We coat solar wafers in PECVD graphite boats, which a robot gripper loads and unloads.
We need the set of suction plates that hangs from this gripper and carries upright wafers in and out between the boat's graphite plates.

1. Quantity: 100 sets a year, as first fit and spares.
2. Each set carries 28 wafers at once, at the boat's 13 mm pitch. The graphite plates are 2.5 mm thick. Centred together between two of them, plate and wafer need at least 1.5 mm clear on each side.
3. Wafers are square, 156 to 182 mm, 0.18 mm thick and up to 14 g. Hold each with at least 4 N at 20 kPa below atmosphere. It must not crack at 60 kPa, and must let go with a puff of 0.2 bar at most.
4. The lower edge of every wafer projects at least 4 mm, so that it meets the boat's posts first. Anything too thick to enter the boat stays at least 20 mm above the wafer.
5. No metal or adhesive touches a wafer. A leak must never hold the neighbouring wafer.
6. A position with its wafer missing draws at most 40 l/min at 20 kPa.
7. A sideways push of 2 N at the lower end moves it by no more than 0.5 mm, with the mounted end held.
8. Limits without fittings: 9 kg a set, 260 mm below the mounting face, 120 mm wide.
9. The gripper has, at each of 28 stations, two ISO 2338 5 h8 pins 64 mm apart and standing 8 mm, and three M5 screws, one central and one 45 mm to each side, entering 11.5 mm. Two 7 mm strips run along the row, centred 15 mm from the mounting face, inner edges 90 mm apart.
10. Each station has one 4 mm hose with an M5 x 0.8 push-in fitting, sealing washer and 8 mm hexagon.
11. Conditions: 15 to 45 °C, graphite dust, isopropanol wipes every shift. A damaged position is replaced singly, without resetting its neighbours.

# The design

**Seven millimetres to work in**

The boat decides the thickness. A 13 mm pitch less a 2.5 mm graphite plate leaves a 10.5 mm gap, and 1.5 mm clear on each side leaves 7.5 mm for everything that goes in, wafer included. Into that I have to fit a stiff blade, an air passage and something that seals on the wafer.

The wafer itself is light: 14 g weighs 0.14 N. The hard parts are holding 0.18 mm of silicon without bending it much, and keeping 28 long blades in line with 28 gaps.

I measure x from the mounting face down to the tip and y from the centreline.

**How to hold the wafer**

Sprung rubber cups set in openings in the blade would forgive some misalignment. But the cup, its stroke and its hose all have to share the 7.5 mm, and five to a blade makes 140 moving pieces a set. I choose fixed rims cut from the blade itself, with the wafer as the seal. Nothing moves, and the rims can be cut in one plane.

The shape of the opening matters more than its area. For 4 N at 20 kPa I need 200 mm². As one round opening that is 16 mm across, and the wafer over it sees about 50 MPa. A long, narrow recess is much kinder. I use five recesses of 14 x 4 mm with round ends, 263 mm² in all, which give 263 mm² x 0.02 MPa = 5.3 N. With the rim edges broken the free span is 4.3 mm, so the stress is at most 0.75 x 0.02 x (4.3/0.18)² = 8.6 MPa. At 60 kPa it is 26 MPa.

Each rim is 2.5 mm wide and 0.4 mm high, which holds the wafer off the rest of the blade. One pad sits at the wafer's centre, the other four 54 mm along and 31 mm across from it. The outer pads end 14.5 mm inside the edge of the smallest wafer.

I put the wafer's centre at x = 157 and the tip at x = 230. A 156 mm wafer then reaches 235 and overhangs by 5 mm. A 182 mm wafer starts at 66, which is 24.5 mm below the end of the shoulder.

**Blade thickness and material**

With 0.4 mm of rim and 0.18 mm of wafer, a 6.5 mm blade makes 7.08 mm and leaves 1.71 mm on each side. The rims are on one face only, so the robot must be taught 0.29 mm off the pin line, towards the back, to share the room evenly. A 4 mm blade would give more room, but deflection goes with the cube of thickness. As a plain slab with no air passage it would already move about 0.4 mm under 2 N, and a 3 mm groove would leave only 1 mm of floor.

Aluminium is stiff enough, but it would touch the wafer, and the same shape would weigh 8 x 2.7/1.85 = 11.7 kg against the 9 kg allowed. An unfilled plastic at about 3 GPa would move 0.6 mm even as a solid 6.5 mm slab. G10 glass-epoxy laminate, at about 18 GPa, is stiff, light and not metal.

The free blade is 188.5 mm long. Its weakest section under real bending is across the two windows that I cut side by side to lighten it, where at least 1,000 mm⁴ remains with the cover glued in. If the whole blade were that weak, the tip would move 2 x 188.5³ / (3 x 18,000 x 1,000) = 0.25 mm.

Three waisted windows, 43.6 x 30.4 mm over their rounded corners, and two of 12 x 16 mm near the root take out about 1 kg a set. From x = 167 the blade narrows towards the tip, and both faces are bevelled 0.6 mm to lead it in between graphite and wafers.

**Getting air to five pads**

A drilling from the root end to the far pads would be over 200 mm long, more than 60 diameters at 3.2 mm, with 1.65 mm of wall on each side. It would wander. I mill a groove in the back instead and glue a thin cover over it.

The groove is 5 mm wide and 3 mm deep, which leaves 3.5 mm of blade beneath it. It runs down the centreline, sends one arm across to the upper pads, and forks at x = 175 to pass on both sides of the tip window. At the root it ends in a well, which a 3.2 mm drilling joins to the port. That drilling is 30 mm deep, 9.4 diameters, within reach of a stock twist drill.

Each pad has one 1 mm hole. Five make 3.9 mm², and the drilling, the plate's narrowest feed, has 8.0 mm². Holes of 1.5 mm would total 8.8 mm², more than the drilling that feeds them. With a wafer missing, air at 20 kPa moves at about 183 m/s. Flow coefficients of 0.6 to 0.8 then give 26 to 34 l/min.

The cover is 0.5 mm G10 sheet, 13 mm wide, so it has 4 mm of glue on each side of the groove. Its seat is 0.8 mm deep and 14 mm wide, with a 0.5 mm gutter all round for surplus epoxy. Nominally the cover lies 0.2 mm below the back face. With sheet at 0.6 mm and glue at 0.15 mm it is still 0.05 mm below.

The sunken track has a second use. A leaking seam could otherwise suck on the wafer behind. The track runs on past the top edge of even the largest wafer and into the root, so room air gets in and breaks that suction.

**A root that doesn't push its neighbours**

Roots at the full 13 mm would touch. With a milling tolerance of ±0.03 mm each, 28 of them could add up to 0.84 mm and fight the pins. The pins already stand at the pitch, so I let them set it and make the root 12.8 mm thick. Thickness error and 0.05 mm of pin-hole offset on each of two neighbours use 0.13 of the 0.2 mm gap. The other 0.07 mm is for pin play and heat.

The root is 36 mm long and drops to the blade over 30° shoulders on both faces. The pin holes are 5 H7, 10 mm deep. The slots for the strips are 7 mm wide and 12 mm deep, which puts their floors 84 mm apart. The strips stop at 90 mm, so they stay clear of the slots' rounded corners. The outer screw holes open into these slots, so an 11.5 mm screw ends flush with the slot wall. Every screw has about 10 mm of thread, two diameters. A 2 N push at the tip makes 460 N·mm at the mounting face. Over half the root's thickness that is 72 N, or 24 N a screw.

The port sits at x = 26, between slot and shoulder, with a 9.5 mm spot face for the fitting's washer.

**Making 2,800 plates a year**

Laminate is pressed as sheet, so the plate is milled at any volume. Equal stock comes off both faces to limit bow. The back, seat and groove are cut first; then the pad rims and the root face beside them are cut with one tool in one set-up, so that they agree. Inside corners of slots and windows are 2.2 mm, for a 4 mm cutter. The end holes are drilled, reamed and tapped in a third set-up and the port in a fourth.

The covers for a whole set are routed from one sheet with one cutter. A laser would char the epoxy. Only sheet and epoxy are bought; pins, screws, strips and fittings belong to the gripper.

**Assembly**

Deburr, wash and dry the plates, and measure each root. Spread a thin film of epoxy on the ledge, press the cover home, wipe the back and cure it under a weighted rubber pad. Check with a straight edge that nothing stands proud, that all five holes flow, and that a dummy wafer seals. At the gripper, each plate goes on its pins, then come screws, strips and hoses.

**Check against the brief**

- 28 positions at 13 mm: met, set by the pins.
- Clearance of 1.5 mm: to be tested. It is 1.71 mm nominally with the 0.29 mm offset taught, but 0.01 mm out of square across the 12.8 mm root end becomes 0.18 mm at the tip.
- Grip of 4 N: met by calculation, 5.3 N with all five pads sealed.
- No cracking at 60 kPa: to be tested, at about 26 MPa.
- Release at 0.2 bar: to be tested.
- Overhang of 4 mm: met, 5 mm with the smallest wafer, if it is picked up within 1 mm of its place. Thick parts 20 mm above the wafer: met, 24.5 mm with the largest.
- No metal or adhesive on the wafer: met; only bare laminate touches it.
- A leak not holding the next wafer: vented by the track, to be tested with a deliberately leaking seam.
- Missing wafer, 40 l/min: to be tested, 26 to 34 worked out.
- Tip movement of 0.5 mm: met by calculation, under 0.25 mm with the root held.
- Mass and size: met, 8 kg of 9, 230 mm of 260 and 108 mm of 120.
- Gripper and hose interfaces: met at nominal size; the fit of the 7 mm slots on the 7 mm strips, with the outer screws ending flush beside them, is to be tested. As drawn the slots have no play, so they need a clearance. H7 on h8 leaves only 0 to 0.03 mm for errors in pin spacing, so one pin hole must be lengthened along y.
- 15 to 45 °C: met for the laminate, which softens near 130 °C; an epoxy that stays hard at 45 °C has still to be specified. Graphite dust: not shown; a trial in dust must settle how often the groove needs blowing out and whether the rims still seal. Isopropanol wipes: to be tested on the glue line.
- Single replacement: met. The strips come off first, but the neighbours stay on their pins and screws.

Some weak spots stay open. The screws thread into the edge of a laminate, so they need thread locker and care, and a tightening torque drawn from pull-out tests before plates are sold. Only 0.85 mm of wall separates the drilling from the cover's ledge. The drilling can be rodded through the port, but the glued groove can only be blown out.

design.py (build123d, millimetres) builds the pieces and their assembly, and ends with product, the parts list, where each made piece names the folder of its shop programs. Its other words: joins: how the copies of a body hold; order: each copy with the way it comes from, and how far; stands: false if it is held, hung or bolted down; mounted: what a wall, door or bench holds; part_of: the larger machine; yearly: how many are made in a year; spec: the ratings, loads, sizes and flows of such a product.

FILE: design.py
"""Set of suction plates that lifts solar wafers into and out of a PECVD graphite boat."""
from math import radians, tan

from build123d import *


# A plate has X from the root end to the tip, Y toward the port and Z toward the wafer.
COUNT = 28
PITCH = 13
LENGTH, WIDTH = 230, 108
ROOT_LENGTH = 36
ROOT_GAP = 0.2  # roots are milled, not ground, so they stand clear and dowels set the pitch
ROOT_T = PITCH - ROOT_GAP
BLADE_T = 6.5
SHOULDER_ANGLE = 30
RELIEF = (ROOT_T - BLADE_T) / 2
BLADE_X = ROOT_LENGTH + RELIEF / tan(radians(SHOULDER_ANGLE))
TAPER_X = 167
TIP_WIDTH, TIP_R = 70, 8
BEVEL = 0.6  # lead-in round both faces of the blade
EDGE_BREAK = 0.3  # cut on root, shoulders and windows, but drawn on the root only
CORNER_R = 2.2  # inside corners, round for the cutter

# Slots for the gripper's locating strips
LUG, SLOT_W, SLOT_DEPTH = 11.5, 7, 12
SLOT_X = LUG + SLOT_W / 2

# Three waisted windows and two small ones by the root lighten the blade
WINDOW_L, WINDOW_W = 49, 34
WAIST_L, WAIST_W, WAIST_FLAT = 29, 24, 20
WINDOW_X, WINDOW_Y, TIP_WINDOW_X = 139, 34, 203
WINDOWS = [(WINDOW_X, WINDOW_Y, 0), (WINDOW_X, -WINDOW_Y, 0), (TIP_WINDOW_X, 0, 90)]
EYE_L, EYE_W, EYE_X, EYE_Y = 12, 16, 52, 32
EYES = [(EYE_X, EYE_Y, 0), (EYE_X, -EYE_Y, 0)]

# ISO metric M5 x 0.8: three mounting holes and the port for a push-in fitting
THREAD, THREAD_PITCH, SINK_D = 5, 0.8, 7.5
TAP_DRILL = THREAD - THREAD_PITCH
THREAD_DEPTH, TAP_DRILL_DEPTH = 13, 16
LUG_HOLES, MIDDLE_HOLE = (-45, 45), 0
PORT_X = 26
SPOT_D, SPOT_DEPTH, PORT_SINK_D = 9.5, 0.2, 5.6  # takes the fitting's seal and 8 mm hexagon

# Two holes 5 H7 for the gripper's ISO 2338 5 h8 dowels, which stand at the pitch
DOWEL_HOLES = (-32, 32)
DOWEL_D, DOWEL_DEPTH = 5, 10
DOWEL_DRILL, DOWEL_DRILL_DEPTH = 4.8, 12

# Five raised suction pads, cut from the solid in one plane, for a square solar wafer of 156 to 182 mm
WAFER_X = 157  # the wafer's centre: even the smallest overhangs the tip, and so reaches the boat's posts
PAD_REACH, PAD_Y = 54, 31
NEAR_X, FAR_X = WAFER_X - PAD_REACH, WAFER_X + PAD_REACH
PADS = [(WAFER_X, 0)] + [(x, y) for x in (NEAR_X, FAR_X) for y in (-PAD_Y, PAD_Y)]
PAD_L, PAD_W, PAD_HOLE = 14, 4, 1
RIM_W, RIM_H, RIM_BREAK = 2.5, 0.4, 0.15

# Air runs from the pads along a covered groove in the back to a well in the root, and by a drilling to the port
AIR_D = 3.2
GROOVE_W, GROOVE_DEPTH, FORK_X = 5, 3, 175
WELL_Y, WELL_DEPTH = 24, 5.5
AIR_DEPTH = WIDTH / 2 - WELL_Y
RUNS = [((PORT_X, WELL_Y), (PORT_X, 0)), ((PORT_X, 0), (FORK_X, 0)),
        *[((x, -PAD_Y), (x, PAD_Y)) for x in (NEAR_X, FORK_X)],
        *[((FORK_X, y), (FAR_X, y)) for y in (-PAD_Y, PAD_Y)]]
COVER_W, COVER_T = 13, 0.5
COVER_SUNK = 0.2  # keeps thick sheet on a full glue line below the back face
GLUE_LINE, GUTTER = 0.1, 0.5  # the gutter round the cover takes surplus epoxy
SEAT_W, SEAT_DEPTH = COVER_W + 2 * GUTTER, COVER_SUNK + COVER_T + GLUE_LINE


def places(rows):
    return [Location((x, y, 0), angle) for x, y, angle in rows]


def outline():
    """Root and blade, without the slots."""
    half = [(0, WIDTH / 2), (TAPER_X, WIDTH / 2), (LENGTH, TIP_WIDTH / 2)]
    with BuildSketch() as shape:
        Polygon(*[(x, -y) for x, y in half], *half[::-1], align=None)
        fillet(shape.vertices().group_by(Axis.X)[-1], TIP_R)
    return shape.sketch


def slotted_outline():
    with BuildSketch() as shape:
        add(outline())
        with Locations((SLOT_X, WIDTH / 2), (SLOT_X, -WIDTH / 2)):
            RectangleRounded(SLOT_W, 2 * SLOT_DEPTH, CORNER_R, mode=Mode.SUBTRACT)
    return shape.sketch


def window_corners():
    """Four points with the sides drawn in between them."""
    half = [(WAIST_L / 2, 0), (WINDOW_L / 2, WINDOW_W / 2), (WAIST_FLAT / 2, WAIST_W / 2),
            (-WAIST_FLAT / 2, WAIST_W / 2), (-WINDOW_L / 2, WINDOW_W / 2)]
    return half + [(-x, -y) for x, y in half]


def window():
    with BuildSketch() as shape:
        Polygon(*window_corners(), align=None)
        fillet(shape.vertices(), CORNER_R)
    return shape.sketch


def eye():
    with BuildSketch() as shape:
        RectangleRounded(EYE_L, EYE_W, CORNER_R)
    return shape.sketch


def pad(rim=0):
    """A suction recess, or with its rim the whole pad."""
    with BuildSketch() as shape:
        SlotOverall(PAD_L + 2 * rim, PAD_W + 2 * rim)
    return shape.sketch


def air_track(width):
    """A spine with an inlet, a cross arm and a fork: the shape of groove, seat and cover."""
    with BuildSketch() as shape:
        for a, b in RUNS:
            SlotCenterPoint((Vector(a) + Vector(b)) / 2, b, width)
        crotches = shape.vertices() - shape.edges().filter_by(GeomType.CIRCLE).vertices()
        fillet(crotches, CORNER_R + (SEAT_W - width) / 2)
    return shape.sketch


def make_plate():
    wafer_face, back = Plane.XY.offset(BLADE_T / 2), Plane.XY.offset(-BLADE_T / 2)
    port = Plane((PORT_X, WIDTH / 2, 0), z_dir=(0, 1, 0))
    end = {y: Plane((0, y, 0), z_dir=(-1, 0, 0)) for y in (*LUG_HOLES, *DOWEL_HOLES, MIDDLE_HOLE)}
    with BuildPart() as plate:
        # Slab of root thickness, slotted in both edges
        with BuildSketch():
            add(slotted_outline())
        extrude(amount=ROOT_T / 2, both=True)
        chamfer(plate.faces().filter_by(Axis.Z).edges(), EDGE_BREAK)
        # Blade, thinned equally from both faces and bevelled
        with BuildSketch(Plane.XZ):
            Polygon((ROOT_LENGTH, ROOT_T / 2), (BLADE_X, BLADE_T / 2), (LENGTH, BLADE_T / 2),
                    (LENGTH, ROOT_T / 2), align=None)
            mirror(about=Plane.XZ)
        extrude(amount=WIDTH, both=True, mode=Mode.SUBTRACT)
        chamfer(plate.edges().filter_by(Plane.XY).filter_by(lambda e: e.center().X > BLADE_X + 1), BEVEL)
        # Windows
        with BuildSketch():
            with Locations(*places(WINDOWS)):
                add(window())
            with Locations(*places(EYES)):
                add(eye())
        extrude(amount=ROOT_T, both=True, mode=Mode.SUBTRACT)
        # Cover seat, which runs on level into the root, then air groove and well
        with BuildSketch(back.offset(SEAT_DEPTH)):
            add(air_track(SEAT_W))
        extrude(amount=-ROOT_T, mode=Mode.SUBTRACT)
        with BuildSketch(back):
            add(air_track(GROOVE_W))
        extrude(amount=GROOVE_DEPTH, mode=Mode.SUBTRACT)
        with BuildSketch(back):
            with Locations((PORT_X, WELL_Y)):
                Circle(GROOVE_W / 2)
        extrude(amount=WELL_DEPTH, mode=Mode.SUBTRACT)
        # Pad rims and suction holes
        with BuildSketch(wafer_face):
            with Locations(*PADS):
                add(pad(RIM_W))
                add(pad(), mode=Mode.SUBTRACT)
        extrude(amount=RIM_H)
        chamfer(plate.edges(Select.LAST).group_by(Axis.Z)[-1], RIM_BREAK)
        with Locations(wafer_face), Locations(*PADS):
            Hole(PAD_HOLE / 2, BLADE_T)
        # Tapped holes; those in the lugs run through into the slots
        with Locations(*[end[y] for y in LUG_HOLES]):
            CounterSinkHole(THREAD / 2, SINK_D / 2, SLOT_X, 90)
        with Locations(end[MIDDLE_HOLE]):
            CounterSinkHole(THREAD / 2, SINK_D / 2, THREAD_DEPTH, 90)
            Hole(TAP_DRILL / 2, TAP_DRILL_DEPTH)
        # Dowel holes
        with Locations(*[end[y] for y in DOWEL_HOLES]):
            CounterSinkHole(DOWEL_D / 2, SINK_D / 2, DOWEL_DEPTH, 90)
            Hole(DOWEL_DRILL / 2, DOWEL_DRILL_DEPTH)
        # Spot-faced port, drilled on into the well
        with Locations(port):
            CounterBoreHole(TAP_DRILL / 2, SPOT_D / 2, SPOT_DEPTH, TAP_DRILL_DEPTH)
            Hole(AIR_D / 2, AIR_DEPTH)
        with Locations(port.offset(-SPOT_DEPTH)):
            CounterSinkHole(THREAD / 2, PORT_SINK_D / 2, THREAD_DEPTH - SPOT_DEPTH, 90)
    return plate.part


def make_cover():
    """Lies sunk in the back, open to the room, so a leak in its seam can't hold the wafer behind."""
    with BuildPart() as cover:
        with BuildSketch():
            add(air_track(COVER_W))
        extrude(amount=COVER_T)
    return cover.part


# The plates stand on edge, root to root, with ports up and wafer faces toward +x.
STATIONS = [(i - (COUNT - 1) / 2) * PITCH for i in range(COUNT)]
NUMBERS = range(1, COUNT + 1)

if __name__ == "__main__":
    plate, cover = make_plate(), make_cover()
    row = [Pos(x, 0, WIDTH / 2) * Plane.YZ.location for x in STATIONS]
    assembly = Compound(children=[
        *[place * plate for place in row],  # Plate
        *[place * Pos(0, 0, COVER_SUNK - BLADE_T / 2) * cover for place in row],  # Cover
    ])

product = {
    "name": "PECVD graphite boat suction plates",
    "yearly": 100,
    "part_of": "wafer gripper of a graphite boat loading robot",
    "stands": False,
    "mounted": [f"Plate-{n}" for n in NUMBERS],  # loose as sold; each is screwed to the gripper in use
    "pieces": {
        "Plate": {"folder": "plate", "material": "G10 laminate", "finish": "#6fa08c plastic"},
        "Cover": {"folder": "cover", "material": "G10 laminate", "finish": "#6fa08c plastic"},
    },
    "joins": [[f"Cover-{n}", f"Plate-{n}", "glue"] for n in NUMBERS],  # epoxy, pressed home on the ledge
    "order": [step for n in NUMBERS for step in (
        {"group": f"blade {n}", "steps": [
            {"put": [f"Plate-{n}"]},
            {"put": [f"Cover-{n}"], "from": [-1, 0, 0], "travel": 20}]},
        {"put": [f"@blade {n}"], "from": [1, 0, 0], "travel": 30})],
    "spec": {
        "size": [(COUNT - 1) * PITCH + ROOT_T, LENGTH, WIDTH],
        "grams": 8000,
        "wafer": 182,  # the side of a square wafer, not a diameter
        "mbar": 800,  # absolute, while gripping
        "bar": 0.2,  # release puff
        "watts": 0,
        "meets": ["air"],
        "range_c": [15, 45],
        "vacuum": ["Plate-1", "Cover-1"],
        "wetted": ["Plate-1", "Cover-1"],
        "mates": [["Plate-1", f"M{THREAD}", [STATIONS[0], PORT_X, WIDTH - SPOT_DEPTH], [0, 0, 1]],
                  *[["Plate-1", f"M{THREAD}", [STATIONS[0], 0, WIDTH / 2 + y], [0, -1, 0]]
                    for y in (*LUG_HOLES, MIDDLE_HOLE)],
                  ["Plate-1", f"holes {DOWEL_HOLES[1] - DOWEL_HOLES[0]}", [STATIONS[0], 0, WIDTH / 2], [0, -1, 0]]],
        "loads": [{"on": f"Plate-{COUNT}", "newtons": 2, "way": [1, 0, 0], "at": [STATIONS[-1], LENGTH, WIDTH / 2]}],
        "flows": [{"of": "air", "bar": -0.2, "bore": PAD_HOLE,
                   "in": [STATIONS[0] + BLADE_T / 2 - RIM_H, x, WIDTH / 2 + y],
                   "out": [STATIONS[0], PORT_X, WIDTH - THREAD]} for x, y in PADS],
    },
}
